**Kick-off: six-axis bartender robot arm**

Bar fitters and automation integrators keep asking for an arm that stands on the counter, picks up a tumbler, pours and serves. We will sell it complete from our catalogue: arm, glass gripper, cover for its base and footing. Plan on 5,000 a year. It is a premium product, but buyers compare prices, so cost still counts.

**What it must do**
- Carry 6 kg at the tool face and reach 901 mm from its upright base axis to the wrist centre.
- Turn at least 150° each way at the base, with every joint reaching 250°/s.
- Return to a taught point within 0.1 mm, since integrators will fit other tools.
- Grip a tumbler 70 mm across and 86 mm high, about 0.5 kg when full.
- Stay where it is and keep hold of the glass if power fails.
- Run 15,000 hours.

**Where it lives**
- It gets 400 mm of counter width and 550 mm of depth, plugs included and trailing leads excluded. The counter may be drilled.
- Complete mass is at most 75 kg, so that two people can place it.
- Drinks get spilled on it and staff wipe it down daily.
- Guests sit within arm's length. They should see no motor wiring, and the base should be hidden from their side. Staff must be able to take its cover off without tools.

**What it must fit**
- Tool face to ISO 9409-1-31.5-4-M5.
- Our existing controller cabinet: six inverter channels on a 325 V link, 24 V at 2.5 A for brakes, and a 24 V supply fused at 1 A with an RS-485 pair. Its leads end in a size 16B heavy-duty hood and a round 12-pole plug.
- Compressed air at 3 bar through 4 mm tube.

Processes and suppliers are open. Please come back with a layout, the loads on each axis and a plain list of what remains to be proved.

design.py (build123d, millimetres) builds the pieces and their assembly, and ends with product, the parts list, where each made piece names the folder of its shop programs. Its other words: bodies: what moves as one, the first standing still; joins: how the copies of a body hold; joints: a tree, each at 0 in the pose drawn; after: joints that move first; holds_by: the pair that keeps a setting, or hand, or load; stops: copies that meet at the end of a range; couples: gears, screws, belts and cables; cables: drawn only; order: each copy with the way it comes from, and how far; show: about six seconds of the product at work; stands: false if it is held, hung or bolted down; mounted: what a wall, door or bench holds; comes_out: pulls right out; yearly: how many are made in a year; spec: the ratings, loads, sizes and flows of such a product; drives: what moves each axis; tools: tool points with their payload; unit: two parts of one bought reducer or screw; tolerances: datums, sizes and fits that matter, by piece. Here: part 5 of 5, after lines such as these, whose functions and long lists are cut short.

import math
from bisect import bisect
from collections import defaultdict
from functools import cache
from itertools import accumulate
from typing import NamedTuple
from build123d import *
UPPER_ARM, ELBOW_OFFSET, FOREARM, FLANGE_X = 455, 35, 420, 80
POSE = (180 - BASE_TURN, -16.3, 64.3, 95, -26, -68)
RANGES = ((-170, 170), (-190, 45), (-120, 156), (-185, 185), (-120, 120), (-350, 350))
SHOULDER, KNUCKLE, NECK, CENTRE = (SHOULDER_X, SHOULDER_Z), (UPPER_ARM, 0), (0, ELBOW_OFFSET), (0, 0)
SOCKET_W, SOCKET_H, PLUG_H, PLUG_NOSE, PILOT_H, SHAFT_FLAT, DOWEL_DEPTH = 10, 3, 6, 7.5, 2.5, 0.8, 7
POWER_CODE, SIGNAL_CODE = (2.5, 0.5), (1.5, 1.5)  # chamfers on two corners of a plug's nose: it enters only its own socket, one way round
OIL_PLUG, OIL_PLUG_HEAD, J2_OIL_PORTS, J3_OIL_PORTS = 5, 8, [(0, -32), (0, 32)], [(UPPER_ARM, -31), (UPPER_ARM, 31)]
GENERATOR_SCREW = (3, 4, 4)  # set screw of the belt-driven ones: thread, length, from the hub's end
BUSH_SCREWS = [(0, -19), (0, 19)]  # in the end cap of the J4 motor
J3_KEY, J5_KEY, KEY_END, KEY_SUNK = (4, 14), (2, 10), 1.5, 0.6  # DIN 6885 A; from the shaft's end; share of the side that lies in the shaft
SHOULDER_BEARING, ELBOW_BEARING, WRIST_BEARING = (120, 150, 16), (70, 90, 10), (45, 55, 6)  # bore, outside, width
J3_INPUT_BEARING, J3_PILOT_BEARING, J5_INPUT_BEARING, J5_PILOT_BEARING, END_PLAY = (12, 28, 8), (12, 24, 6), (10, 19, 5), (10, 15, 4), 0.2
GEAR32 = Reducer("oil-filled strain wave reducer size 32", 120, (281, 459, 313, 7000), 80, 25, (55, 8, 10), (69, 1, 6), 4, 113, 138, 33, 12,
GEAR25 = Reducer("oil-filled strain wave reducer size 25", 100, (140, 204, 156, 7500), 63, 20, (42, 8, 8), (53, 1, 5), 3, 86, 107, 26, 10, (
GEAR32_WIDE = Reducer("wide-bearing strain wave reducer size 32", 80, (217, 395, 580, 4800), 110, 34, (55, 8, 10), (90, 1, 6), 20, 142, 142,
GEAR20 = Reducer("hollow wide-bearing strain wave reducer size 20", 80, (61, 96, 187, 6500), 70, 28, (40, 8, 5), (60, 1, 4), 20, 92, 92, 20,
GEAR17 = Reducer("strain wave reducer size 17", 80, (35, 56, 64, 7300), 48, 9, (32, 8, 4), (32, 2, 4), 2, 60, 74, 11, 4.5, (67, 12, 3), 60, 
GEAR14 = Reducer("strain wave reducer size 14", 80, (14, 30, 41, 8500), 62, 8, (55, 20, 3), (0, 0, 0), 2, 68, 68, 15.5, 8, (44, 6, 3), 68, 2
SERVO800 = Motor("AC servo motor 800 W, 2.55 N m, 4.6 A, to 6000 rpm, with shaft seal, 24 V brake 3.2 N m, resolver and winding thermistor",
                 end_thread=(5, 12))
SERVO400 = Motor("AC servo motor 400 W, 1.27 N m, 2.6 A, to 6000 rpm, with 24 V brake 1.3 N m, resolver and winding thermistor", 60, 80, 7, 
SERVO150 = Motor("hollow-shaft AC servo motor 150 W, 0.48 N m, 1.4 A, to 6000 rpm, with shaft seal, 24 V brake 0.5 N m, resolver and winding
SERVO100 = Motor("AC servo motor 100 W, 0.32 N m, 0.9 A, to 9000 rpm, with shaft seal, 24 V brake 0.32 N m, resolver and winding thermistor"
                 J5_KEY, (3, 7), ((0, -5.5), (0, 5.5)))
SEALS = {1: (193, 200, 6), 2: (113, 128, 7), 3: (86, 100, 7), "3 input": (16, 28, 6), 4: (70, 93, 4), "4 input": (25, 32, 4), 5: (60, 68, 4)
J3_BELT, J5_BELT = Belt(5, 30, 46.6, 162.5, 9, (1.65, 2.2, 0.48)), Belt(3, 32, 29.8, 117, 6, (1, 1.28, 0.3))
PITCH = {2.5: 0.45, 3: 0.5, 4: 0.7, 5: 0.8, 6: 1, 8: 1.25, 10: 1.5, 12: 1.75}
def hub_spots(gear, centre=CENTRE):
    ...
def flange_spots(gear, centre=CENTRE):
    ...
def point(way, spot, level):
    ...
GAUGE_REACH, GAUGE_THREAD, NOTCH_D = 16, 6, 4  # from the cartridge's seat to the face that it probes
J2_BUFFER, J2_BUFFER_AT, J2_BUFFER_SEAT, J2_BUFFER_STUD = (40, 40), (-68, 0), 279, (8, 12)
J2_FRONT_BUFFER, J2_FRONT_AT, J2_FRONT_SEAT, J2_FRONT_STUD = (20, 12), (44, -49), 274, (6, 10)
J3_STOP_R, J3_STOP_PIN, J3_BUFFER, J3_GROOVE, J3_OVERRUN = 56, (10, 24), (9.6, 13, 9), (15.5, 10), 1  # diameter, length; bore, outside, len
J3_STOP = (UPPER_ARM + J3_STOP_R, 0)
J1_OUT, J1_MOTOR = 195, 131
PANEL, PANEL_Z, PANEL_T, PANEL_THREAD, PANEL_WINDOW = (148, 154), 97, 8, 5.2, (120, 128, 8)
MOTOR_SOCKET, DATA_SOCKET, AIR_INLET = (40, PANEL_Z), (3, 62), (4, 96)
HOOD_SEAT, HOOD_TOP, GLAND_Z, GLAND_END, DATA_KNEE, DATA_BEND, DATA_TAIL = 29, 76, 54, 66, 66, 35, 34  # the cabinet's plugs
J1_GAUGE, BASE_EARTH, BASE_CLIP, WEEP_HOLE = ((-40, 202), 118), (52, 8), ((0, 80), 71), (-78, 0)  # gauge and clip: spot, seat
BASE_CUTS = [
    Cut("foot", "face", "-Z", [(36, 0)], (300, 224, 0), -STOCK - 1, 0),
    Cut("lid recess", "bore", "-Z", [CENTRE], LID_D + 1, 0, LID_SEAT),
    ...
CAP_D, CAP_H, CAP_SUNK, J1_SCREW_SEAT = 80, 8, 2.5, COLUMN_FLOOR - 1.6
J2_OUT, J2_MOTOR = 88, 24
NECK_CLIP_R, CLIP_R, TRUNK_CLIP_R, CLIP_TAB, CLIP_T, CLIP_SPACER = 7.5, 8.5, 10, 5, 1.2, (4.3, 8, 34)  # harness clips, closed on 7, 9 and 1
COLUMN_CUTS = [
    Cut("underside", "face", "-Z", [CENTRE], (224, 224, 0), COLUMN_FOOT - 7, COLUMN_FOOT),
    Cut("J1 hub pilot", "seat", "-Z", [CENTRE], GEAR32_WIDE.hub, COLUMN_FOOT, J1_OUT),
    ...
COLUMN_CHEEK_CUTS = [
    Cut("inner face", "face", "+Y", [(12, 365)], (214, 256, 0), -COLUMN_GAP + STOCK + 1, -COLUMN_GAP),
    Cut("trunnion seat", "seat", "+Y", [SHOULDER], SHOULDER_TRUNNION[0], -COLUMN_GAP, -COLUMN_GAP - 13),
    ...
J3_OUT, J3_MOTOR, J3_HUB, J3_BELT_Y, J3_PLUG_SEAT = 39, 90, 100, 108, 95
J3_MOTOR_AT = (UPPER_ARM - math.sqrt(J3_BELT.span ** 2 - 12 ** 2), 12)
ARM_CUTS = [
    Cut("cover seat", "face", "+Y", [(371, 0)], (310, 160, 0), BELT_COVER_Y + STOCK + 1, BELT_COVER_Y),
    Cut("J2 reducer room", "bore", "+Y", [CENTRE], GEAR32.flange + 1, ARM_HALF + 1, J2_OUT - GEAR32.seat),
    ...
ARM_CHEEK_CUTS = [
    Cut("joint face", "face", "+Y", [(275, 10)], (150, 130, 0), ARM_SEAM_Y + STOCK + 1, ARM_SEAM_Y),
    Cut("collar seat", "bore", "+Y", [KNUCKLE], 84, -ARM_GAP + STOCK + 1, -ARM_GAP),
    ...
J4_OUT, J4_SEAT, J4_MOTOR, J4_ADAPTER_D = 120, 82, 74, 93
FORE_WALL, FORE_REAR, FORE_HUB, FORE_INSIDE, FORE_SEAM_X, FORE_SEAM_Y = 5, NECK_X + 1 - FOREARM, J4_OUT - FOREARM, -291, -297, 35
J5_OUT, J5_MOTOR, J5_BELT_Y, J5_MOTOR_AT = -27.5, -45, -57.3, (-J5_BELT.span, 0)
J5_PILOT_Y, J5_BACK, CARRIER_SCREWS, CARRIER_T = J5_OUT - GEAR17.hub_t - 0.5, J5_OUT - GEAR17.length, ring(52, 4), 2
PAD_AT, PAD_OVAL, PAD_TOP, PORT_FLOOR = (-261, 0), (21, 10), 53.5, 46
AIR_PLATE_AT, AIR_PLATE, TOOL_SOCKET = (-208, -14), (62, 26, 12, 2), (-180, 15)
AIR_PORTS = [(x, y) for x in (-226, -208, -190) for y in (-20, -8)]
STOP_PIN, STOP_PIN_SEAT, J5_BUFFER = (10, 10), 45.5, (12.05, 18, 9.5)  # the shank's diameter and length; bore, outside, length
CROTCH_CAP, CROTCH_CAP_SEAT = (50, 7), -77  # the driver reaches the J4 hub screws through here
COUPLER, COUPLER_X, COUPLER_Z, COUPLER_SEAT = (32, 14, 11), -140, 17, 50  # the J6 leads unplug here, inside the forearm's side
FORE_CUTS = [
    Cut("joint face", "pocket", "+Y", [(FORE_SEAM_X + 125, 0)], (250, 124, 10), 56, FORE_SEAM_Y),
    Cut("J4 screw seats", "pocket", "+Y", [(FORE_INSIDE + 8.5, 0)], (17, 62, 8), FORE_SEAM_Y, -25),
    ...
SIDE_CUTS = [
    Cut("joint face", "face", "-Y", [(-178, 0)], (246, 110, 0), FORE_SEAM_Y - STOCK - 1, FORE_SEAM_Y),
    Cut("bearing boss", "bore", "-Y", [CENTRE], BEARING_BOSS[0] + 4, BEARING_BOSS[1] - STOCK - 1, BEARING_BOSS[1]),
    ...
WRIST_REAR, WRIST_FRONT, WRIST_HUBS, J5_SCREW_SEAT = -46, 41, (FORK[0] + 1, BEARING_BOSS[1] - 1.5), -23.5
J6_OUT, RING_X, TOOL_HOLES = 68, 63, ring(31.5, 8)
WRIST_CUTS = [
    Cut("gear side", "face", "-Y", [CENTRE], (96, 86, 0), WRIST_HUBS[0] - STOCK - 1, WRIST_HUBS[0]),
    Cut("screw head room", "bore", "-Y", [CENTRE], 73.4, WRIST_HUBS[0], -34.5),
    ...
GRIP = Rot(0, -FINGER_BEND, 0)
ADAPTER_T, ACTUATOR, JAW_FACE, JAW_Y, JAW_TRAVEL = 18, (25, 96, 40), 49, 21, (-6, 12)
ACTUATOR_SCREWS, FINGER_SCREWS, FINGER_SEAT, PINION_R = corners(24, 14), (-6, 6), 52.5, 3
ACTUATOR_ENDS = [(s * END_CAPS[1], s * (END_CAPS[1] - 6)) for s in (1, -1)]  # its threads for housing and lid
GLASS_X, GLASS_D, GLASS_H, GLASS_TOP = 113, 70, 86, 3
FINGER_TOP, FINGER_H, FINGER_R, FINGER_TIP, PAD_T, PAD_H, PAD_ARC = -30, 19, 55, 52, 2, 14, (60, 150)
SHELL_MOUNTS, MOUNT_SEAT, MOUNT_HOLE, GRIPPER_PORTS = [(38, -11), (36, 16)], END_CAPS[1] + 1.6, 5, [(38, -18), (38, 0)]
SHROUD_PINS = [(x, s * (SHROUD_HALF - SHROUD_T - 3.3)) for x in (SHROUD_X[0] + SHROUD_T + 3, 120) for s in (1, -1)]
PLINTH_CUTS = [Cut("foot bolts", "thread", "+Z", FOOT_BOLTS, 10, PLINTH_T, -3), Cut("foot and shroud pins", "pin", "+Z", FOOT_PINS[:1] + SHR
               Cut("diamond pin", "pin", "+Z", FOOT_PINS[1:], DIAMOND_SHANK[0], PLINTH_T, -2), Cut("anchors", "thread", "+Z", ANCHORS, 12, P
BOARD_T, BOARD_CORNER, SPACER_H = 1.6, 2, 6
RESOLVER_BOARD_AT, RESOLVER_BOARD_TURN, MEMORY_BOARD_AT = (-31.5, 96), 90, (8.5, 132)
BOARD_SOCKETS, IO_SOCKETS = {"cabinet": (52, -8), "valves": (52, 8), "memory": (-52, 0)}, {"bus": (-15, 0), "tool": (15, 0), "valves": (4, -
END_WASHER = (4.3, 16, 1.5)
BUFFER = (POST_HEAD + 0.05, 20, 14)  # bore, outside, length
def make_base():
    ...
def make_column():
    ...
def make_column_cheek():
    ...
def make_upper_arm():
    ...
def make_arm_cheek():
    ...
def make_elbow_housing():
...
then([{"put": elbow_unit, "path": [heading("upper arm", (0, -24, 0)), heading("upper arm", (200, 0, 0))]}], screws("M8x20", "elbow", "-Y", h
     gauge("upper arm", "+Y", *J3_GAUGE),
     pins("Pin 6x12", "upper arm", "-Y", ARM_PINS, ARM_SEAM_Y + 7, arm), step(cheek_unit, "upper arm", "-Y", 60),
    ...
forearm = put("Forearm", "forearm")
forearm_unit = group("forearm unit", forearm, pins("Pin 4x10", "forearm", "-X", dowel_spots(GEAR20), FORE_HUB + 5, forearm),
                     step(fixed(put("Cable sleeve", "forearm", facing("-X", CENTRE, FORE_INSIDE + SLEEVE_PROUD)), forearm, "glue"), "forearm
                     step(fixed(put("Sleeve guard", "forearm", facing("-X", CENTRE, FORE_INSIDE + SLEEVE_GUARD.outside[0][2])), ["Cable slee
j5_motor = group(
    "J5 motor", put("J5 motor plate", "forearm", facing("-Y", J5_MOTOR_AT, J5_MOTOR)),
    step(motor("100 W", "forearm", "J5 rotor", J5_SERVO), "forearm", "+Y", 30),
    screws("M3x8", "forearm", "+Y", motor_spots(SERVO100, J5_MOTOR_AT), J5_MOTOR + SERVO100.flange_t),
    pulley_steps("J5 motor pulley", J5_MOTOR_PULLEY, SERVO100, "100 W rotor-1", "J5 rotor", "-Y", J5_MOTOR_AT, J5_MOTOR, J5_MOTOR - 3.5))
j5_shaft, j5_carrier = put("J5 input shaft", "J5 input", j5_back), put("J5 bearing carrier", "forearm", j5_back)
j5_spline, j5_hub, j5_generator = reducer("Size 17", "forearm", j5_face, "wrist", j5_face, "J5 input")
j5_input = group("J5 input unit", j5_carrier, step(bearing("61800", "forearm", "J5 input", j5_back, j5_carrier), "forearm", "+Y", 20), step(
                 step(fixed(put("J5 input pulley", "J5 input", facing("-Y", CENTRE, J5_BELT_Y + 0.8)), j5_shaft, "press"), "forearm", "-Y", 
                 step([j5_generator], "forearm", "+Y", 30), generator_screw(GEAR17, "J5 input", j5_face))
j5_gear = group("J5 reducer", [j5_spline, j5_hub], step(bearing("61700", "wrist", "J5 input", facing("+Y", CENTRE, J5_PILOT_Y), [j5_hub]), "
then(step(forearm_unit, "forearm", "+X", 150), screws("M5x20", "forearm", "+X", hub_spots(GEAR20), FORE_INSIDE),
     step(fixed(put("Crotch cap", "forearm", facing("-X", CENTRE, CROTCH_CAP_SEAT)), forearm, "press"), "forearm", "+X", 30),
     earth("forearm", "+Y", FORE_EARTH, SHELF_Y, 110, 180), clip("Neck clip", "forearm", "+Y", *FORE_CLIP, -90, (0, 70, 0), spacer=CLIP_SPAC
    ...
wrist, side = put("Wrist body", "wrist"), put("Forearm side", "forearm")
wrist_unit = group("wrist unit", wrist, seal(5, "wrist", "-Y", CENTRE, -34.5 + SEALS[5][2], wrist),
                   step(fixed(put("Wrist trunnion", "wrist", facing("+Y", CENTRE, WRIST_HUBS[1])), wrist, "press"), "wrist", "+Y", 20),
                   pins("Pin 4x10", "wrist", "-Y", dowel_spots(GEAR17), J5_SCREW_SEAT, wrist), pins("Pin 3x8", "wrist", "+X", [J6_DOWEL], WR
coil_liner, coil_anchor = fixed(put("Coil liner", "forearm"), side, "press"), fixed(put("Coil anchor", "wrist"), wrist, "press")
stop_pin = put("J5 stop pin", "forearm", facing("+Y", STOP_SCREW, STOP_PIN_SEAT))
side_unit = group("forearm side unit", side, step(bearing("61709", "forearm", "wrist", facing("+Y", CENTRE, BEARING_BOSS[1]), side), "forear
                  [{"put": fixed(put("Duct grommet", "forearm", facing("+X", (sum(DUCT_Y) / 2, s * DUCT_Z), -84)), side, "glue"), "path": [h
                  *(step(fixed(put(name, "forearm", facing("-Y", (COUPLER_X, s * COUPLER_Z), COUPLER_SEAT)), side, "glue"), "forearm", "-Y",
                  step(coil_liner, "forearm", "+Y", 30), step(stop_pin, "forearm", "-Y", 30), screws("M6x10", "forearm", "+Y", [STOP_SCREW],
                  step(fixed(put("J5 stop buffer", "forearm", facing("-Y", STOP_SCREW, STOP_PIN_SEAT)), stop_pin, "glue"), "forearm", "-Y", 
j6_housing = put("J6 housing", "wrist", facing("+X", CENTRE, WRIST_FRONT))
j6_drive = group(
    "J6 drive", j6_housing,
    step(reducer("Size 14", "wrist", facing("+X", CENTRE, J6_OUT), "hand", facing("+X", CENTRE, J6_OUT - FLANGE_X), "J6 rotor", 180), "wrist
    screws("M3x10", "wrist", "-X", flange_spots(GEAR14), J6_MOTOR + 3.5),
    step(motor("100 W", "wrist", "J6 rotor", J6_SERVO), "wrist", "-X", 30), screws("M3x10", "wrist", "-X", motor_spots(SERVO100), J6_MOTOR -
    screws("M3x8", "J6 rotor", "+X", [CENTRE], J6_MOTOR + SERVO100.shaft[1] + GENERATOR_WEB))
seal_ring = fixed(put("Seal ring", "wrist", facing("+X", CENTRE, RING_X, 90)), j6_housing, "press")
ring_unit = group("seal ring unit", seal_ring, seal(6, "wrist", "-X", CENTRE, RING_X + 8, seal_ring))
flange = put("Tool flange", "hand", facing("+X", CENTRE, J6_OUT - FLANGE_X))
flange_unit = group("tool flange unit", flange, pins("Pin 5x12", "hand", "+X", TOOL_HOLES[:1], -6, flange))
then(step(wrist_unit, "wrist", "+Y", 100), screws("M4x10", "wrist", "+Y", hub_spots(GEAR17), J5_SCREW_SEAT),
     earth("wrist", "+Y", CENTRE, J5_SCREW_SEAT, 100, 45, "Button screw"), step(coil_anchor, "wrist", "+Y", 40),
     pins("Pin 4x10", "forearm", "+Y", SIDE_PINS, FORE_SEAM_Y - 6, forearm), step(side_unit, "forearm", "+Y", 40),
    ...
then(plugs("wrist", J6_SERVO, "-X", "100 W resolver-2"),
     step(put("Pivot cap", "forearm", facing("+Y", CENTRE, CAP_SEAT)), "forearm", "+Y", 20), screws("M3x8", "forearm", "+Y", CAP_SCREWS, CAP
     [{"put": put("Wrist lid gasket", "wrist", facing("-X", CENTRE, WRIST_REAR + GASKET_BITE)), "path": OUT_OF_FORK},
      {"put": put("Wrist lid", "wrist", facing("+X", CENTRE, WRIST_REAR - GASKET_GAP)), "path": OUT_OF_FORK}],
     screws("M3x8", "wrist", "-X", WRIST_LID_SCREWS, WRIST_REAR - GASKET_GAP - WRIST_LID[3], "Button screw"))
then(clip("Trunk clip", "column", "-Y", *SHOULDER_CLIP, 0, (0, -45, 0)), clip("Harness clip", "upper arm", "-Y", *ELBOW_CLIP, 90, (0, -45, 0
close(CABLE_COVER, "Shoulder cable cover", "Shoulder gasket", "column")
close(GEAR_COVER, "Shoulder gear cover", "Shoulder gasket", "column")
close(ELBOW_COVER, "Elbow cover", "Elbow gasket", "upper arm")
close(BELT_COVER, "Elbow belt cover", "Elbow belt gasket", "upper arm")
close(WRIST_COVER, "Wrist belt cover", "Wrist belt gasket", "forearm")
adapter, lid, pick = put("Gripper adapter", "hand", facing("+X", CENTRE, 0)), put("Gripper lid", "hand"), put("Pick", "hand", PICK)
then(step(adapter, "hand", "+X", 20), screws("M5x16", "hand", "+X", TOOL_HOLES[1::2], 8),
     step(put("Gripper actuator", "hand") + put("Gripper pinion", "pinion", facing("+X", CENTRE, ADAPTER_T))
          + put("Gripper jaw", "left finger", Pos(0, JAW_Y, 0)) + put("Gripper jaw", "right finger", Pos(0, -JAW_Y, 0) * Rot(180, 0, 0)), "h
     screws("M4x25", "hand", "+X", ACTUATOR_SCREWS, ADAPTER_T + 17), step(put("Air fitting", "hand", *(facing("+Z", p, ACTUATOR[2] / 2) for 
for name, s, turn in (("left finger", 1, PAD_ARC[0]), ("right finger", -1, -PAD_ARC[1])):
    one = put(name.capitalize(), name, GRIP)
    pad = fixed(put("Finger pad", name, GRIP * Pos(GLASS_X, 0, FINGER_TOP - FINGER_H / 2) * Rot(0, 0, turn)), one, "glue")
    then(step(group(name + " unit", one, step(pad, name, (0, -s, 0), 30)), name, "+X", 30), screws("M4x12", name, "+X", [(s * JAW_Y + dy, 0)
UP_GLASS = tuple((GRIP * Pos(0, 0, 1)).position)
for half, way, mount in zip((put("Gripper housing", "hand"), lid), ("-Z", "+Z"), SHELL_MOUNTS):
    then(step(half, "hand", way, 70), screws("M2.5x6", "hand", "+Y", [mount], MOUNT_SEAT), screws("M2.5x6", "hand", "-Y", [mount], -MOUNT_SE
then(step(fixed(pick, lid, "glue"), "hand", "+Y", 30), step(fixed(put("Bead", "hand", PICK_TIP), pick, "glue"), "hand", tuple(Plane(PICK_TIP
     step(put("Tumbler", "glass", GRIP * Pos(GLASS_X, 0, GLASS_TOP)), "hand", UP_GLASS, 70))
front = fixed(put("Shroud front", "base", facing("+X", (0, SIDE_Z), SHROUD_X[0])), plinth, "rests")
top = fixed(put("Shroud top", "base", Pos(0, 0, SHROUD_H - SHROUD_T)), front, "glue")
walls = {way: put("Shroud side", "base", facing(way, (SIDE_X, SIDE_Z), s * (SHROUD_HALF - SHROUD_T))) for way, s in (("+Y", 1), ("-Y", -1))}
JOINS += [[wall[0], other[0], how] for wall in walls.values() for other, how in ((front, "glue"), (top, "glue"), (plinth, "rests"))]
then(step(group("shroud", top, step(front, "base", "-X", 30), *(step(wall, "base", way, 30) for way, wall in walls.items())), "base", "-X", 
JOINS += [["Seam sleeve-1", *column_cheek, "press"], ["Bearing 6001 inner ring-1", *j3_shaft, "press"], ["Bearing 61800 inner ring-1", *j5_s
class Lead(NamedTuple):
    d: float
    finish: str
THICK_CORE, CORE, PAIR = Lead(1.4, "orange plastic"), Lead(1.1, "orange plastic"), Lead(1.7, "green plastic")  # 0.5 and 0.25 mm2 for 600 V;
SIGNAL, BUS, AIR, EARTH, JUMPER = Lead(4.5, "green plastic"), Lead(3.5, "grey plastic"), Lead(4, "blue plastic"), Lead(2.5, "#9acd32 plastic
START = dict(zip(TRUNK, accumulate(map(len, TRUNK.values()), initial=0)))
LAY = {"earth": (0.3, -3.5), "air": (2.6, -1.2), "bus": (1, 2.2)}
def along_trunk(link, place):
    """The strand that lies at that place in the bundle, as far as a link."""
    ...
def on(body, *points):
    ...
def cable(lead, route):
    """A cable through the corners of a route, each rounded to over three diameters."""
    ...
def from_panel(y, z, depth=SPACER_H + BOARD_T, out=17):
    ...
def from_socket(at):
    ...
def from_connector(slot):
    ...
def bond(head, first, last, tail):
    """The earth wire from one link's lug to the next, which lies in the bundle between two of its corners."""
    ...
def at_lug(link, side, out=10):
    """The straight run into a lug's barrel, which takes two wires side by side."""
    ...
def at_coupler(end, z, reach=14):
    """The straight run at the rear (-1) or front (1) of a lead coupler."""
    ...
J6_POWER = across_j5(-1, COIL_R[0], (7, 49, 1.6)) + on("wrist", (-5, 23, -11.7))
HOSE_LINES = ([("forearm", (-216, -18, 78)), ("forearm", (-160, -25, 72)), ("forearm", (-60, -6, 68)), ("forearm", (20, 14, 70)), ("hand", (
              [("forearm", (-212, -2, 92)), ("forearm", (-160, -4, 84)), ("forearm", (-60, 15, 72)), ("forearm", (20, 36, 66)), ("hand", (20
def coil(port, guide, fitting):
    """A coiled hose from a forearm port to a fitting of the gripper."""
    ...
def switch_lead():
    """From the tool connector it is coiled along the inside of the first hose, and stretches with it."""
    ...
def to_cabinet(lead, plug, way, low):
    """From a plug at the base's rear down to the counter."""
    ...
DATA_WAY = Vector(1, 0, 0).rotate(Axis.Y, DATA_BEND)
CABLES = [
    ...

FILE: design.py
    cable(BUS, from_socket(BOARD_SOCKETS["valves"]) + along_trunk("forearm", LAY["bus"]) + on("forearm", (-164, -4, 2), (-164, -8, 26), (-184, -6, 24), (-204, 0, 11), (-243, 0, 15), (-243, -36.4, 15))),
    cable(AIR, from_panel(*AIR_INLET, TAIL - PANEL_T, 20) + along_trunk("forearm", LAY["air"]) + on("forearm", (-168, -3, -3), (-168, -29, -15), (-209.5, -29, -15))),
    cable(BUS, from_panel(*DATA_SOCKET, 0, 24) + from_socket(BOARD_SOCKETS["cabinet"])[::-1]),
    cable(JUMPER, from_socket(BOARD_SOCKETS["memory"]) + from_panel(*MEMORY_BOARD_AT)[::-1]),
    *(cable(Lead(1.5, finish), on("forearm", (x, -36.4, 24), (x, -10, 24), (x, -10, -15), (x - 3, -16, -15))) for x, finish in ((-221.5, "red plastic"), (-223.1, "grey plastic"))),
    cable(JUMPER, on("forearm", (-214, -36.4, 15), (-214, -8, 17), (-198, 8, 22), (*TOOL_SOCKET, 24), (*TOOL_SOCKET, PORT_FLOOR - 8))),
    *(cable(AIR, on("forearm", (*outlet, -2), (*outlet, 5), (*port, 23), (*port, PORT_FLOOR - TAIL))) for port, outlet in zip(AIR_PORTS, ((-226, -25), (-226, -19), (-211.6, -22)))),
    cable(EARTH, from_connector(7) + on("base", (140, -58, 60), (110, -40, 38), (BASE_EARTH[0], -18, 38), (BASE_EARTH[0], -18, J1_MOTOR - 2.2), (BASE_EARTH[0], BASE_EARTH[1] - 10, J1_MOTOR - 2.2))),
    bond(from_connector(6.6), 0, START["upper arm"] - 1, on("column", (14, -96, 327)) + at_lug("column", -1, 16)),
    bond(at_lug("column", 1, 24)[::-1], START["upper arm"], START["upper arm"] + 3, on("upper arm", (82, -35, 18), (64, -20, -30)) + at_lug("upper arm", -1)),
    bond(at_lug("upper arm", 1)[::-1] + on("upper arm", (66, -12, -38), (92, -16, -12)), START["upper arm"] + 5, START["forearm"] - 1,
         on("elbow", (2, -36, -28), (30, -6, -32)) + at_lug("elbow", -1, 5)),
    bond(at_lug("elbow", 1, 5)[::-1] + on("elbow", (32, -14, -42)), START["forearm"] + 1, START["forearm"] + 6, on("forearm", (-174, -4, 1), (-176, -26, 10), (-179, -28, 30)) + at_lug("forearm", 1, 7)),
    cable(EARTH, at_lug("forearm", -1, 7)[::-1] + on("forearm", (-166, -30, 20), (-160, -16, -16), (-174, 14, -18)) + at_coupler(-1, 3 - COUPLER_Z, 20)),
    cable(CORE._replace(finish=EARTH.finish), J6_POWER + on("wrist", (-12, 20, -11.7), (-17, 4, -20.5), (-19, -11, -18), (-12, -21.3, -12), (-7, -21.3, -7))),
    *(coil(port, line, fitting) for port, line, fitting in zip(AIR_PORTS, HOSE_LINES, GRIPPER_PORTS)),
    switch_lead(),
    to_cabinet(Lead(12, "dark grey plastic"), (PANEL_OUT + GLAND_Z, MOTOR_SOCKET[0], MOTOR_SOCKET[1] - GLAND_END), "-Z", 280),
    to_cabinet(Lead(7, "black rubber"), tuple(Vector(PANEL_OUT + DATA_KNEE, *DATA_SOCKET) + DATA_WAY * DATA_TAIL), tuple(DATA_WAY), 385),
]


# ---------------------------------------------------------------- the product's lists
def made(material, finish, *names):
    return {name: {"folder": name.lower().replace(" ", "_"), "material": material, "finish": finish} for name in names}


def bought(name, material, finish, grams, threads=(), **more):
    return {"bought": name, "material": material, "finish": finish, "grams": grams, **({"threads": list(threads)} if threads else {}), **more}


def tapped(m, way, spots, start, end, male=False):
    return [{"male": male, "d": m, "pitch": PITCH[m], "from": point(way, p, start), "to": point(way, p, end)} for p in spots]


def true_places(cuts, zone=0.025):
    """Dowel holes and hub pilots lie in a zone of this diameter; a pilot too wide for the boring head gets 0.05."""
    located = [cut for cut in cuts if cut.kind == "pin" or "hub pilot" in cut.name]
    return {"general": "ISO 2768-mK", "features": [{"at": point(cut.way, p, (cut.top + cut.floor) / 2), "position": 0.05 if cut.size > 100 else zone}
                                                   for cut in located for p in cut.spots if p not in (J3_STOP, *SHROUD_PINS)]}


TOLERANCES = {"Plinth": true_places(PLINTH_CUTS, 0.05), "Base": true_places(BASE_CUTS, 0.05), "Column": true_places(COLUMN_CUTS, 0.04), "Column cheek": true_places(COLUMN_CHEEK_CUTS, 0.04),
              "Upper arm": true_places(ARM_CUTS), "Arm cheek": true_places(ARM_CHEEK_CUTS), "Forearm": true_places(FORE_CUTS),
              "Forearm side": true_places(SIDE_CUTS), "Wrist body": true_places(WRIST_CUTS)}


def reducer_pieces(size, gear):
    back = tapped(3, "+Z", {GEAR14: flange_spots(gear), GEAR17: CARRIER_SCREWS}.get(gear, ()), -gear.length, 8 - gear.length)
    front = tapped(gear.hub_screws[2], "+Z", hub_spots(gear), 0, 0.5 - gear.hub_t) + tapped(OIL_PLUG, "+Z", J2_OIL_PORTS * (gear is GEAR32), 0, -10)
    hub = round((0.58 if "wide" in gear.kind else 0.36) * gear.grams)
    across = tapped(GENERATOR_SCREW[0], "+X", [(0, hub_end(gear) - GENERATOR_SCREW[2])] * bool(gear.pilot_bearing), gear.shaft / 2 + 4, gear.shaft / 2 - SHAFT_FLAT)
    return {f"{size} circular spline": bought(gear.name, "steel", "blackened steel", round(0.91 * gear.grams) - hub, back),
            f"{size} flexspline": bought(gear.name, "steel", "steel", hub, front),
            f"{size} wave generator": bought(gear.name, "steel", "steel", round(0.09 * gear.grams), across)}


def motor_pieces(size, servo):
    end = tapped(servo.end_thread[0], "+Z", [CENTRE], servo.shaft[1], servo.shaft[1] - servo.end_thread[1]) if servo.end_thread else []
    cap = tapped(3, "+Z", BUSH_SCREWS * bool(servo.hollow), -servo.length, 7 - servo.length)
    return {f"{size} {part}": bought(servo.name, "steel", finish, round(share * servo.grams), {"rotor": end, "resolver": cap}.get(part, ()))
            for part, finish, share in (("stator", "black paint", 0.55), ("rotor", "steel", 0.2), ("brake", "dark grey paint", 0.18), ("resolver", "black paint", 0.07))}


def bearing_pieces(name, size, grams, kind="sealed ball bearing"):
    return {f"Bearing {name} {part} ring": bought(f"{kind} {name}, {size[0]} x {size[1]} x {size[2]}", "steel", "steel", grams / 2) for part in ("inner", "outer")}


def hinge(name, on_body, moves, at, way, **more):
    return {"name": name, "type": "hinge", "on": on_body, "moves": moves, "at": world(moves, at), "axis": heading(moves, way), **more}


STANDARDS = {"Screw": "ISO4762", "Button screw": "ISO7380", "Set screw": "ISO4026", "Pin": "ISO2338"}
ACTUATOR_NAME = "pneumatic gripper cylinder with rack and pinion, 12 mm bore, 30 N a jaw at 3 bar, with two position switches"
LINKS = list(FRAMES)[:7]
AXES = (((0, 0, J1_OUT), "+Z"), ((0, 0, 0), "+Y"), ((0, 0, 0), "+Y"), ((FORE_HUB, 0, 0), "+X"), ((0, 0, 0), "+Y"), ((J6_OUT - FLANGE_X, 0, 0), "+X"))
# Motor, its copy, rated and peak N m, degrees a second. At top speed the reducers' inputs turn at 4800, 6000, 6000, 5080, 5170 and 8200 rpm.
RATINGS = (("800 W", 1, 130, 370, 360), ("800 W", 2, 180, 450, 300), ("400 W", 1, 80, 190, 360), ("150 W", 1, 20, 55, 381), ("100 W", 1, 18, 45, 388), ("100 W", 2, 9, 25, 615))

if __name__ == "__main__":
    def copies(piece, shape):
        return [at * shape for at in PLACES[piece]]

    assembly = Compound(children=[
        *copies("Base", make_base()),  # Base
        *copies("Column", make_column()),  # Column
        *copies("Column cheek", make_column_cheek()),  # Column cheek
        *copies("Upper arm", make_upper_arm()),  # Upper arm
        *copies("Arm cheek", make_arm_cheek()),  # Arm cheek
        *copies("Elbow housing", make_elbow_housing()),  # Elbow housing

        *copies("Forearm", make_forearm()),  # Forearm
        *copies("Forearm side", make_forearm_side()),  # Forearm side
        *copies("Wrist body", make_wrist_body()),  # Wrist body
        *copies("Shoulder cable cover", make_shoulder_cable_cover()),  # Shoulder cable cover
        *copies("Shoulder gear cover", make_shoulder_gear_cover()),  # Shoulder gear cover
        *copies("Elbow cover", make_elbow_cover()),  # Elbow cover
        *copies("Elbow belt cover", make_elbow_belt_cover()),  # Elbow belt cover
        *copies("Tool flange", make_tool_flange()),  # Tool flange
        *copies("Seal ring", make_seal_ring()),  # Seal ring
        *copies("Cable sleeve", make_cable_sleeve()),  # Cable sleeve
        *copies("Guide tube", make_guide_tube()),  # Guide tube
        *copies("Pick", make_pick()),  # Pick
        *copies("Wrist belt cover", make_wrist_belt_cover()),  # Wrist belt cover
        *copies("J6 housing", make_j6_housing()),  # J6 housing
        *copies("Pivot cap", make_pivot_cap()),  # Pivot cap
        *copies("J4 adapter", make_j4_adapter()),  # J4 adapter
        *copies("Gripper adapter", make_gripper_adapter()),  # Gripper adapter
        *copies("J3 motor pulley", make_j3_motor_pulley()),  # J3 motor pulley
        *copies("J3 input pulley", make_j3_input_pulley()),  # J3 input pulley
        *copies("J5 motor pulley", make_j5_motor_pulley()),  # J5 motor pulley
        *copies("J5 input pulley", make_j5_input_pulley()),  # J5 input pulley
        *copies("Base lid", make_base_lid()),  # Base lid
        *copies("Connector plate", make_connector_plate()),  # Connector plate
        *copies("Wrist lid", make_wrist_lid()),  # Wrist lid
        *copies("Air plate", make_air_plate()),  # Air plate
        *copies("Shoulder trunnion", make_shoulder_trunnion()),  # Shoulder trunnion
        *copies("Elbow trunnion", make_elbow_trunnion()),  # Elbow trunnion
        *copies("Wrist trunnion", make_wrist_trunnion()),  # Wrist trunnion
        *copies("J3 input shaft", make_j3_input_shaft()),  # J3 input shaft
        *copies("J5 input shaft", make_j5_input_shaft()),  # J5 input shaft
        *copies("J3 motor plate", make_j3_motor_plate()),  # J3 motor plate
        *copies("J5 motor plate", make_j5_motor_plate()),  # J5 motor plate
        *copies("Stop post", make_stop_post()),  # Stop post
        *copies("Plinth", make_plinth()),  # Plinth
        *copies("Shoulder gasket", make_shoulder_gasket()),  # Shoulder gasket
        *copies("Elbow gasket", make_elbow_gasket()),  # Elbow gasket
        *copies("Elbow belt gasket", make_elbow_belt_gasket()),  # Elbow belt gasket
        *copies("Wrist belt gasket", make_wrist_belt_gasket()),  # Wrist belt gasket
        *copies("Base lid gasket", make_base_lid_gasket()),  # Base lid gasket
        *copies("Connector gasket", make_connector_gasket()),  # Connector gasket
        *copies("Wrist lid gasket", make_wrist_lid_gasket()),  # Wrist lid gasket
        *copies("Finger pad", make_finger_pad()),  # Finger pad
        *copies("Shroud side", make_shroud_side()),  # Shroud side
        *copies("Shroud front", make_shroud_front()),  # Shroud front
        *copies("Shroud top", make_shroud_top()),  # Shroud top
        *copies("Gripper housing", make_gripper_housing()),  # Gripper housing
        *copies("Gripper lid", make_gripper_lid()),  # Gripper lid
        *copies("Left finger", make_left_finger()),  # Left finger
        *copies("Right finger", make_right_finger()),  # Right finger
        *copies("Sleeve bush", make_sleeve_bush()),  # Sleeve bush
        *copies("Sleeve guard", make_sleeve_guard()),  # Sleeve guard
        *copies("J5 bearing carrier", make_j5_bearing_carrier()),  # J5 bearing carrier
        *copies("Inner trough liner", make_inner_trough_liner()),  # Inner trough liner
        *copies("Outer trough liner", make_outer_trough_liner()),  # Outer trough liner
        *copies("Trough floor liner", make_trough_floor_liner()),  # Trough floor liner
        *copies("Coil liner", make_coil_liner()),  # Coil liner
        *copies("Coil anchor", make_coil_anchor()),  # Coil anchor
        *copies("J5 stop pin", make_j5_stop_pin()),  # J5 stop pin
        *copies("Resolver board", make_resolver_board()),  # Resolver board
        *copies("Memory board", make_memory_board()),  # Memory board
        *copies("Valve board", make_valve_board()),  # Valve board
        *copies("Wide size 32 circular spline", make_reducer_housing(GEAR32_WIDE)),  # Wide size 32 circular spline
        *copies("Wide size 32 flexspline", make_flexspline(GEAR32_WIDE)),  # Wide size 32 flexspline
        *copies("Wide size 32 wave generator", make_wave_generator(GEAR32_WIDE)),  # Wide size 32 wave generator
        *copies("Size 32 circular spline", make_reducer_housing(GEAR32)),  # Size 32 circular spline
        *copies("Size 32 flexspline", make_flexspline(GEAR32)),  # Size 32 flexspline
        *copies("Size 32 wave generator", make_wave_generator(GEAR32)),  # Size 32 wave generator
        *copies("Size 25 circular spline", make_reducer_housing(GEAR25)),  # Size 25 circular spline
        *copies("Size 25 flexspline", make_flexspline(GEAR25)),  # Size 25 flexspline
        *copies("Size 25 wave generator", make_wave_generator(GEAR25)),  # Size 25 wave generator
        *copies("Size 20 circular spline", make_reducer_housing(GEAR20)),  # Size 20 circular spline
        *copies("Size 20 flexspline", make_flexspline(GEAR20)),  # Size 20 flexspline
        *copies("Size 20 wave generator", make_wave_generator(GEAR20)),  # Size 20 wave generator
        *copies("Size 17 circular spline", make_reducer_housing(GEAR17)),  # Size 17 circular spline
        *copies("Size 17 flexspline", make_flexspline(GEAR17)),  # Size 17 flexspline
        *copies("Size 17 wave generator", make_wave_generator(GEAR17)),  # Size 17 wave generator
        *copies("Size 14 circular spline", make_reducer_housing(GEAR14)),  # Size 14 circular spline
        *copies("Size 14 flexspline", make_flexspline(GEAR14)),  # Size 14 flexspline
        *copies("Size 14 wave generator", make_wave_generator(GEAR14)),  # Size 14 wave generator
        *copies("800 W stator", make_stator(SERVO800)),  # 800 W stator
        *copies("800 W rotor", make_rotor(SERVO800)),  # 800 W rotor
        *copies("800 W brake", make_brake(SERVO800)),  # 800 W brake
        *copies("800 W resolver", make_resolver(SERVO800)),  # 800 W resolver
        *copies("400 W stator", make_stator(SERVO400)),  # 400 W stator
        *copies("400 W rotor", make_rotor(SERVO400)),  # 400 W rotor
        *copies("400 W brake", make_brake(SERVO400)),  # 400 W brake
        *copies("400 W resolver", make_resolver(SERVO400)),  # 400 W resolver
        *copies("150 W stator", make_stator(SERVO150)),  # 150 W stator
        *copies("150 W rotor", make_rotor(SERVO150)),  # 150 W rotor
        *copies("150 W brake", make_brake(SERVO150)),  # 150 W brake
        *copies("150 W resolver", make_resolver(SERVO150)),  # 150 W resolver
        *copies("100 W stator", make_stator(SERVO100)),  # 100 W stator
        *copies("100 W rotor", make_rotor(SERVO100)),  # 100 W rotor
        *copies("100 W brake", make_brake(SERVO100)),  # 100 W brake
        *copies("100 W resolver", make_resolver(SERVO100)),  # 100 W resolver
        *copies("Bearing 61824 inner ring", make_bearing_ring(SHOULDER_BEARING, False)),  # Bearing 61824 inner ring
        *copies("Bearing 61824 outer ring", make_bearing_ring(SHOULDER_BEARING, True)),  # Bearing 61824 outer ring
        *copies("Bearing 61814 inner ring", make_bearing_ring(ELBOW_BEARING, False)),  # Bearing 61814 inner ring
        *copies("Bearing 61814 outer ring", make_bearing_ring(ELBOW_BEARING, True)),  # Bearing 61814 outer ring
        *copies("Bearing 61709 inner ring", make_bearing_ring(WRIST_BEARING, False)),  # Bearing 61709 inner ring
        *copies("Bearing 61709 outer ring", make_bearing_ring(WRIST_BEARING, True)),  # Bearing 61709 outer ring
        *copies("Bearing 61901 inner ring", make_bearing_ring(J3_PILOT_BEARING, False)),  # Bearing 61901 inner ring
        *copies("Bearing 61901 outer ring", make_bearing_ring(J3_PILOT_BEARING, True)),  # Bearing 61901 outer ring
        *copies("Bearing 61700 inner ring", make_bearing_ring(J5_PILOT_BEARING, False)),  # Bearing 61700 inner ring
        *copies("Bearing 61700 outer ring", make_bearing_ring(J5_PILOT_BEARING, True)),  # Bearing 61700 outer ring
        *copies("Bearing 6001 inner ring", make_bearing_ring(J3_INPUT_BEARING, False)),  # Bearing 6001 inner ring
        *copies("Bearing 6001 outer ring", make_bearing_ring(J3_INPUT_BEARING, True)),  # Bearing 6001 outer ring
        *copies("Bearing 61800 inner ring", make_bearing_ring(J5_INPUT_BEARING, False)),  # Bearing 61800 inner ring
        *copies("Bearing 61800 outer ring", make_bearing_ring(J5_INPUT_BEARING, True)),  # Bearing 61800 outer ring
        *copies("J1 seal", make_seal(1)),  # J1 seal
        *copies("J2 seal", make_seal(2)),  # J2 seal
        *copies("J3 seal", make_seal(3)),  # J3 seal
        *copies("J3 input seal", make_seal("3 input")),  # J3 input seal
        *copies("J4 seal", make_seal(4)),  # J4 seal
        *copies("J4 input seal", make_seal("4 input")),  # J4 input seal
        *copies("J5 seal", make_seal(5)),  # J5 seal
        *copies("J6 seal", make_seal(6)),  # J6 seal
        *copies("Screw M3x8", make_screw("Screw M3x8")),  # Screw M3x8
        *copies("Screw M3x12", make_screw("Screw M3x12")),  # Screw M3x12
        *copies("Screw M6x20", make_screw("Screw M6x20")),  # Screw M6x20
        *copies("Screw M6x25", make_screw("Screw M6x25")),  # Screw M6x25
        *copies("Screw M4x12", make_screw("Screw M4x12")),  # Screw M4x12
        *copies("Button screw M4x10", make_screw("Button screw M4x10")),  # Button screw M4x10
        *copies("Pin 6x12", make_pin(6, 12)),  # Pin 6x12
        *copies("Screw M10x30", make_screw("Screw M10x30")),  # Screw M10x30
        *copies("Set screw M4x6", make_screw("Set screw M4x6")),  # Set screw M4x6
        *copies("Screw M5x20", make_screw("Screw M5x20")),  # Screw M5x20
        *copies("Screw M5x12", make_screw("Screw M5x12")),  # Screw M5x12
        *copies("Screw M8x25", make_screw("Screw M8x25")),  # Screw M8x25
        *copies("Screw M8x30", make_screw("Screw M8x30")),  # Screw M8x30
        *copies("Screw M5x35", make_screw("Screw M5x35")),  # Screw M5x35
        *copies("Screw M4x40", make_screw("Screw M4x40")),  # Screw M4x40
        *copies("Button screw M4x6", make_screw("Button screw M4x6")),  # Button screw M4x6
        *copies("Pin 3x8", make_pin(3, 8)),  # Pin 3x8
        *copies("Set screw M3x4", make_screw("Set screw M3x4")),  # Set screw M3x4
        *copies("Screw M3x10", make_screw("Screw M3x10")),  # Screw M3x10
        *copies("Button screw M3x8", make_screw("Button screw M3x8")),  # Button screw M3x8
        *copies("Screw M4x10", make_screw("Screw M4x10")),  # Screw M4x10
        *copies("Pin 4x10", make_pin(4, 10)),  # Pin 4x10
        *copies("Screw M5x16", make_screw("Screw M5x16")),  # Screw M5x16
        *copies("Button screw M5x8", make_screw("Button screw M5x8")),  # Button screw M5x8
        *copies("Button screw M4x12", make_screw("Button screw M4x12")),  # Button screw M4x12
        *copies("Pin 5x12", make_pin(5, 12)),  # Pin 5x12
        *copies("Screw M4x25", make_screw("Screw M4x25")),  # Screw M4x25
        *copies("Screw M4x16", make_screw("Screw M4x16")),  # Screw M4x16
        *copies("Screw M3x6", make_screw("Screw M3x6")),  # Screw M3x6
        *copies("Screw M4x6", make_screw("Screw M4x6")),  # Screw M4x6
        *copies("Screw M8x20", make_screw("Screw M8x20")),  # Screw M8x20
        *copies("Button screw M6x10", make_screw("Button screw M6x10")),  # Button screw M6x10
        *copies("Screw M2.5x6", make_screw("Screw M2.5x6")),  # Screw M2.5x6
        *copies("J3 belt", make_belt(J3_BELT)),  # J3 belt
        *copies("J5 belt", make_belt(J5_BELT)),  # J5 belt
        *copies("Harness clip", make_harness_clip(CLIP_R)),  # Harness clip
        *copies("Trunk clip", make_harness_clip(TRUNK_CLIP_R)),  # Trunk clip
        *copies("Neck clip", make_harness_clip(NECK_CLIP_R)),  # Neck clip
        *copies("Cable tie", make_cable_tie()),  # Cable tie
        *copies("Motor plug", make_motor_plug(POWER_CODE)),  # Motor plug
        *copies("Signal plug", make_motor_plug(SIGNAL_CODE)),  # Signal plug
        *copies("Seam sleeve", make_seam_sleeve()),  # Seam sleeve
        *copies("J5 stop buffer", tube(*J5_BUFFER)),  # J5 stop buffer
        *copies("Clip spacer", tube(*CLIP_SPACER)),  # Clip spacer
        *copies("Lead coupler", make_lead_coupler()),  # Lead coupler
        *copies("Signal coupler", make_lead_coupler()),  # Signal coupler
        *copies("Column cap", make_sealing_cap(CAP_D, CAP_H)),  # Column cap
        *copies("Crotch cap", make_sealing_cap(*CROTCH_CAP)),  # Crotch cap
        *copies("J2 front buffer", make_stud_buffer(J2_FRONT_BUFFER, J2_FRONT_STUD)),  # J2 front buffer
        *copies("J3 stop buffer", tube(*J3_BUFFER)),  # J3 stop buffer
        *copies("Pin 10x24", make_pin(*J3_STOP_PIN)),  # Pin 10x24
        *copies("Diamond pin", make_diamond_pin()),  # Diamond pin
        *copies("J2 stop buffer", make_stud_buffer(J2_BUFFER, J2_BUFFER_STUD)),  # J2 stop buffer
        *copies("Oil plug", make_oil_plug()),  # Oil plug
        *copies("Key 4x4x14", make_key(*J3_KEY)),  # Key 4x4x14
        *copies("Key 2x2x10", make_key(*J5_KEY)),  # Key 2x2x10
        *copies("End washer", tube(*END_WASHER)),  # End washer
        *copies("Stop buffer", tube(*BUFFER)),  # Stop buffer
        *copies("Gauge cartridge", make_gauge_cartridge()),  # Gauge cartridge
        *copies("Air fitting", make_air_fitting()),  # Air fitting
        *copies("Bulkhead fitting", make_bulkhead_fitting()),  # Bulkhead fitting
        *copies("Silencer", make_silencer()),  # Silencer
        *copies("Duct grommet", make_duct_grommet()),  # Duct grommet
        *copies("Earth lug", make_earth_lug()),  # Earth lug
        *copies("Round connector", make_round_socket()),  # Round connector
        *copies("Data connector", make_data_socket()),  # Data connector
        *copies("Motor connector", make_motor_socket()),  # Motor connector
        *copies("Valve block", make_valve_block()),  # Valve block
        *copies("Board spacer", tube(3.2, 6, SPACER_H)),  # Board spacer
        *copies("Gripper actuator", make_gripper_actuator()),  # Gripper actuator
        *copies("Gripper jaw", make_gripper_jaw()),  # Gripper jaw
        *copies("Gripper pinion", make_gripper_pinion()),  # Gripper pinion
        *copies("Bead", make_bead()),  # Bead
        *copies("Tumbler", make_tumbler()),  # Tumbler
    ])

product = {
    "name": "Six-axis bartender robot arm",
    "yearly": 5000,
    "pieces": {
        **made("aluminium A356", "white paint", "Base", "Column", "Column cheek", "Upper arm", "Arm cheek", "Elbow housing", "Forearm", "Forearm side", "Wrist body"),
        **made("stainless steel 304", "stainless steel", "Elbow cover", "Elbow belt cover", "Tool flange", "Seal ring", "Cable sleeve", "Pick"),
        **made("aluminium A380", "white paint", "Shoulder cable cover", "Shoulder gear cover", "Wrist belt cover"),
        **made("aluminium 6061-T6", "white paint", "J6 housing", "Pivot cap", "Wrist lid"),
        **made("aluminium 6061-T6", "aluminium", "J4 adapter", "Gripper adapter", "J3 motor pulley", "J3 input pulley", "J5 motor pulley", "J5 input pulley"),
        **made("aluminium 5052-H32", "white paint", "Base lid", "Connector plate"),
        **made("aluminium 5052-H32", "black paint", "Air plate"),
        **made("steel C45", "blackened steel", "Shoulder trunnion", "Elbow trunnion", "Wrist trunnion", "J3 input shaft", "J5 input shaft", "J5 bearing carrier"),
        **made("mild steel S235", "zinc steel", "J3 motor plate", "J5 motor plate"),
        **made("structural steel S355", "zinc steel", "Stop post", "J5 stop pin"),
        **made("mild steel S235", "white paint", "Plinth"),
        **made("rubber NBR", "black rubber", "Shoulder gasket", "Elbow gasket", "Elbow belt gasket", "Wrist belt gasket", "Base lid gasket", "Connector gasket", "Wrist lid gasket"),
        **made("PET", "white plastic", "Inner trough liner", "Outer trough liner", "Trough floor liner"),
        **made("rubber EPDM", "black rubber", "Finger pad"),
        **made("acrylic", "white plastic", "Shroud side", "Shroud front", "Shroud top"),
        **made("ABS", "white plastic", "Gripper housing", "Gripper lid"),
        **made("PA6-GF30", "white plastic", "Left finger", "Right finger"),
        **made("PA6", "white plastic", "Sleeve bush", "Guide tube", "Coil liner", "Coil anchor"),
        **made("TPU", "white plastic", "Sleeve guard"),
        **made("FR4", "green plastic", "Resolver board", "Memory board", "Valve board"),
        **{name: piece for size, gear in GEARS.items() for name, piece in reducer_pieces(size, gear).items()},
        **{name: piece for size, servo in MOTORS.items() for name, piece in motor_pieces(size, servo).items()},
        **{name: piece for support in (("61824", SHOULDER_BEARING, 560), ("61814", ELBOW_BEARING, 140), ("61709", WRIST_BEARING, 26))
           for name, piece in bearing_pieces(*support, "sealed ball bearing, clearance C4,").items()},
        **bearing_pieces("6001", J3_INPUT_BEARING, 22), **bearing_pieces("61901", J3_PILOT_BEARING, 11, "open ball bearing"),
        **bearing_pieces("61800", J5_INPUT_BEARING, 5), **bearing_pieces("61700", J5_PILOT_BEARING, 2),
        **{f"J{k} seal": bought(f"{'axial' if k == 1 else 'rotary'} lip seal {d} x {outside} x {width}, FKM", "rubber FKM", "black rubber", round(d * width / 40)) for k, (d, outside, width) in SEALS.items()},

        **{name: {"bought": f"{STANDARDS[kind]} {name.split()[-1]}", "finish": "stainless steel" if kind == "Button screw" else "zinc steel"} for name in PLACES if (kind := name.rpartition(" ")[0]) in STANDARDS},
        "J3 belt": bought("toothed belt HTD 475-5M-9", "rubber", "black rubber", 16),
        "J5 belt": bought("toothed belt HTD 330-3M-6", "rubber", "black rubber", 5),
        "Neck clip": bought("cushioned P-clip for a bundle of 12 to 13 mm", "PA6", "black plastic", 2),
        "Harness clip": bought("cushioned P-clip for a bundle of 14 to 15 mm", "PA6", "black plastic", 2),
        "Trunk clip": bought("cushioned P-clip for a bundle of 17 to 19 mm", "PA6", "black plastic", 3),
        "Cable tie": bought("cable tie 2.5 x 100, cut short", "PA6", "black plastic", 0.1),
        "Motor plug": bought("angled servo plug, keyed (coding A) and latching, 9 crimp contacts, 400 V 3 A", "PA6", "black plastic", 2),
        "Signal plug": bought("angled servo plug, keyed (coding B) and latching, 9 crimp contacts, 400 V 3 A", "PA6", "black plastic", 2),
        "Seam sleeve": bought("nitrile hose 26 x 29, 14 long", "rubber NBR", "black rubber", 2),
        "J5 stop buffer": bought("polyurethane bush 12 x 18 x 9.5, 95 Shore A", "TPU", "white plastic", 1.5),
        "Clip spacer": bought("spacer 4.3 x 8 x 34", "aluminium", "aluminium", 3),
        "Lead coupler": bought("keyed plug and socket (coding A), 9 crimp contacts, 400 V 5 A, on an adhesive base", "PA6", "black plastic", 6),
        "Signal coupler": bought("keyed plug and socket (coding B), 9 crimp contacts, 400 V 5 A, on an adhesive base", "PA6", "black plastic", 6),
        "Crotch cap": bought("rubber sealing cap for a 50 mm bore, 7 high", "rubber NBR", "white plastic", 12),
        "J2 front buffer": bought("polyurethane buffer 20 x 12 with M6 stud", "TPU", "white plastic", 8, tapped(J2_FRONT_STUD[0], "+Z", [CENTRE], 0, -J2_FRONT_STUD[1], True)),
        "J3 stop buffer": bought("polyurethane push-on bush for a 10 mm pin, 13 x 9, 95 Shore A", "TPU", "white plastic", 1),
        "Diamond pin": bought("hardened and ground locating pin, diamond head 6 f7 x 6, shank 4 n6 x 6", "steel", "steel", 2),
        "J2 stop buffer": bought("polyurethane buffer 40 x 40 with M8 stud", "TPU", "white plastic", 75, tapped(J2_BUFFER_STUD[0], "+Z", [CENTRE], 0, -J2_BUFFER_STUD[1], True)),
        "Oil plug": bought("screw plug M5 with sealing ring", "steel", "zinc steel", 2, tapped(OIL_PLUG, "+Z", [CENTRE], 0, -6, True)),
        "Key 4x4x14": bought("parallel key DIN 6885 A 4 x 4 x 14", "steel", "steel", 1.7),
        "Key 2x2x10": bought("parallel key DIN 6885 A 2 x 2 x 10", "steel", "steel", 0.3),
        "End washer": bought("washer 4.3 x 16 x 1.5", "steel", "zinc steel", 2),
        "Column cap": bought("rubber sealing cap for an 80 mm bore, 8 high", "rubber NBR", "white plastic", 30),
        "Stop buffer": bought("polyurethane bush 14 x 20 x 14", "TPU", "grey plastic", 3),
        "Gauge cartridge": bought("mastering gauge cartridge with sprung pin and cap", "steel", "steel", 5, tapped(GAUGE_THREAD, "+Z", [CENTRE], 0, -5, True)),
        "Air fitting": bought("push-in fitting M5 for 4 mm tube", "brass", "#1f3f9f plastic", 4, tapped(5, "+Z", [CENTRE], 0, -6, True)),
        "Bulkhead fitting": bought("push-in bulkhead fitting M5 with barbed tail, for 4 mm tube", "brass", "#1f3f9f plastic", 5, tapped(5, "+Z", [CENTRE], 0, -6, True)),
        "Silencer": bought("exhaust silencer M5 with barbed tail", "brass", "steel", 3, tapped(5, "+Z", [CENTRE], 0, -6, True)),
        "Duct grommet": bought("slit sleeve grommet 12 x 6 x 40", "rubber CR", "black rubber", 1),
        "Earth lug": bought("earth ring terminal M4, toothed, for one or two wires of 1.5 mm2", "copper", "zinc steel", 1),
        "Round connector": bought("round flange connector, 12 poles and screen, 60 V 3 A, with its plug", "PA6", "black plastic", 25),
        "Data connector": bought("round metal flange connector, 12 poles and screen, 60 V 3 A, with its angled plug", "zinc", "steel", 90),
        "Motor connector": bought("heavy-duty connector size 16B, 40 poles and earth, 500 V 16 A, with its hood", "aluminium", "aluminium", 480),
        "Valve block": bought("valve block with three 5/2 solenoid valves, 24 V 1 W, 7 bar, push-in ports and inlet check valve", "aluminium", "dark grey paint", 120),
        "Board spacer": bought("spacer 3.2 x 6 x 6, nickel plated", "brass", "steel", 1),
        "Gripper actuator": bought(ACTUATOR_NAME, "aluminium", "aluminium", 250, tapped(5, "+Z", GRIPPER_PORTS, 20, 13) + [t for span in ACTUATOR_ENDS for t in tapped(2.5, "+Y", SHELL_MOUNTS, *span)]),
        "Gripper jaw": bought(ACTUATOR_NAME, "steel", "steel", 35, tapped(4, "+X", [(y, 0) for y in FINGER_SCREWS], JAW_FACE, JAW_FACE - 10)),
        "Gripper pinion": bought(ACTUATOR_NAME, "steel", "steel", 2),
        "Bead": bought("acrylic bead 11 mm, half drilled", "acrylic", "#a01028 plastic", 1),
        "Tumbler": bought("tumbler 70 x 86", "glass", "clear", 240, prop=True),
    },
    "bodies": {body: BODIES[body] for body in FRAMES},
    "joins": JOINS,
    "joints": [
        # The ranges are the controller's, which also keeps the arm off shroud and plinth. J1, J2, J3 and J5 have end stops just beyond them; J4 and J6 make more than a turn and have none.
        *(hinge(f"J{k + 1}", LINKS[k], LINKS[k + 1], *AXES[k], range=[round(end - POSE[k], 1) for end in RANGES[k]]) for k in range(6)),
        hinge("J1 rotor", "base", "J1 rotor", (0, 0, J1_MOTOR), "+Z"),
        hinge("J2 rotor", "upper arm", "J2 rotor", (0, J2_MOTOR, 0), "+Y"),
        hinge("J3 input", "upper arm", "J3 input", point("+Y", KNUCKLE, J3_HUB - 6), "+Y"),
        hinge("J3 rotor", "upper arm", "J3 rotor", point("+Y", J3_MOTOR_AT, J3_MOTOR), "+Y"),
        hinge("J4 rotor", "elbow", "J4 rotor", (J4_MOTOR, *NECK), "+X"),
        hinge("J5 input", "forearm", "J5 input", (0, J5_BACK - 2, 0), "+Y"),
        hinge("J5 rotor", "forearm", "J5 rotor", point("+Y", J5_MOTOR_AT, J5_MOTOR), "+Y"),
        hinge("J6 rotor", "wrist", "J6 rotor", (WRIST_FRONT, 0, 0), "+X"),
        hinge("pinion", "hand", "pinion", (ADAPTER_T + 12, 0, 0), "+X"),
        *({"name": name, "type": "slide", "on": "hand", "moves": name, "at": world("hand", (JAW_FACE - 12, s * JAW_Y, 0)), "axis": heading("hand", (0, s, 0)), "range": JAW_TRAVEL, "after": {"glass": 70}}
          for name, s in (("left finger", 1), ("right finger", -1))),
        # The fingers open at any time, and shut fully only without the tumbler. It is set down by opening them, not drawn out
        {"name": "glass", "type": "slide", "on": "hand", "moves": "glass", "at": world("hand", (GRIP * Pos(GLASS_X, 0, FINGER_TOP)).position), "axis": heading("hand", UP_GLASS), "range": [0, 70],
         "comes_out": True, "holds_by": ["Finger pad-1", "Tumbler-1"]},
    ],
    "stops": [{"joint": name, "at": end, "between": [f"Gripper jaw-{k}", "Gripper actuator-1"]} for k, name in ((1, "left finger"), (2, "right finger")) for end in JAW_TRAVEL],
    "couples": [
        *({"follows": shaft, "drive": shaft[:2], "ratio": sign * GEARS[size].ratio, "between": [f"{size} wave generator-1", f"{size} flexspline-1"], "unit": True}
          for size, (shaft, sign) in zip(GEARS, (("J1 rotor", -1), ("J2 rotor", 1), ("J3 input", -1), ("J4 rotor", -1), ("J5 input", -1), ("J6 rotor", -1)))),
        *({"follows": f"{j} rotor", "drive": f"{j} input", "between": [f"{j} motor pulley-1", f"{j} input pulley-1"], "belt": f"{j} belt-1"} for j in ("J3", "J5")),
        {"follows": "pinion", "drive": "left finger", "ratio": -math.degrees(1 / PINION_R), "between": ["Gripper pinion-1", "Gripper jaw-1"], "unit": True},
        {"follows": "right finger", "drive": "pinion", "ratio": -math.radians(PINION_R), "between": ["Gripper jaw-2", "Gripper pinion-1"], "unit": True},
    ],
    "drives": [
        *({"joint": f"J{k + 1}", "by": [f"{size} stator-{n}", f"{size} rotor-{n}"], "rated": rated, "peak": peak, "speed": speed, "brake": True} for k, (size, n, rated, peak, speed) in enumerate(RATINGS)),
        {"joint": "left finger", "by": ["Gripper actuator-1", "Gripper jaw-1"], "rated": 30, "peak": 33, "speed": 100},  # a 12 mm piston at 3 bar gives 34 N
    ],
    "tools": [{"on": "Tool flange-1", "at": world("hand", (0, 0, 0)), "payload_kg": 6}],
    "cables": CABLES,
    "order": ORDER,
    "show": [
        {"move": {"J2": -34, "J3": 34}, "seconds": 1},
        {"move": {"J1": -170, "J4": -95, "J5": 22, "J6": 68}, "seconds": 1.5},
        {"move": {"J2": -20, "J3": 38, "J4": -125, "J5": -25, "J6": 185}, "seconds": 1.2},
        {"move": {"J2": -34, "J3": 34, "J4": -95, "J5": 22, "J6": 68}, "seconds": 1},
        {"move": {"J1": 0, "J2": 0, "J3": 0, "J4": 0, "J5": 0, "J6": 0}, "seconds": 1.5},
    ],
    "tolerances": TOLERANCES,
    "stands": False,
    "mounted": ["Plinth-1"],
    "spec": {"grams": 52000 + 16000, "mates": [["Tool flange-1", "PCD 31.5"]], "loads": [{"on": "Tool flange-1", "newtons": 60}],
             "flows": [{"of": "air", "bar": 3, "in": world("base", (PANEL_OUT + 12, *AIR_INLET)), "out": world("hand", (*GRIPPER_PORTS[0], ACTUATOR[2] / 2 + 8)), "bore": 2}]},
}
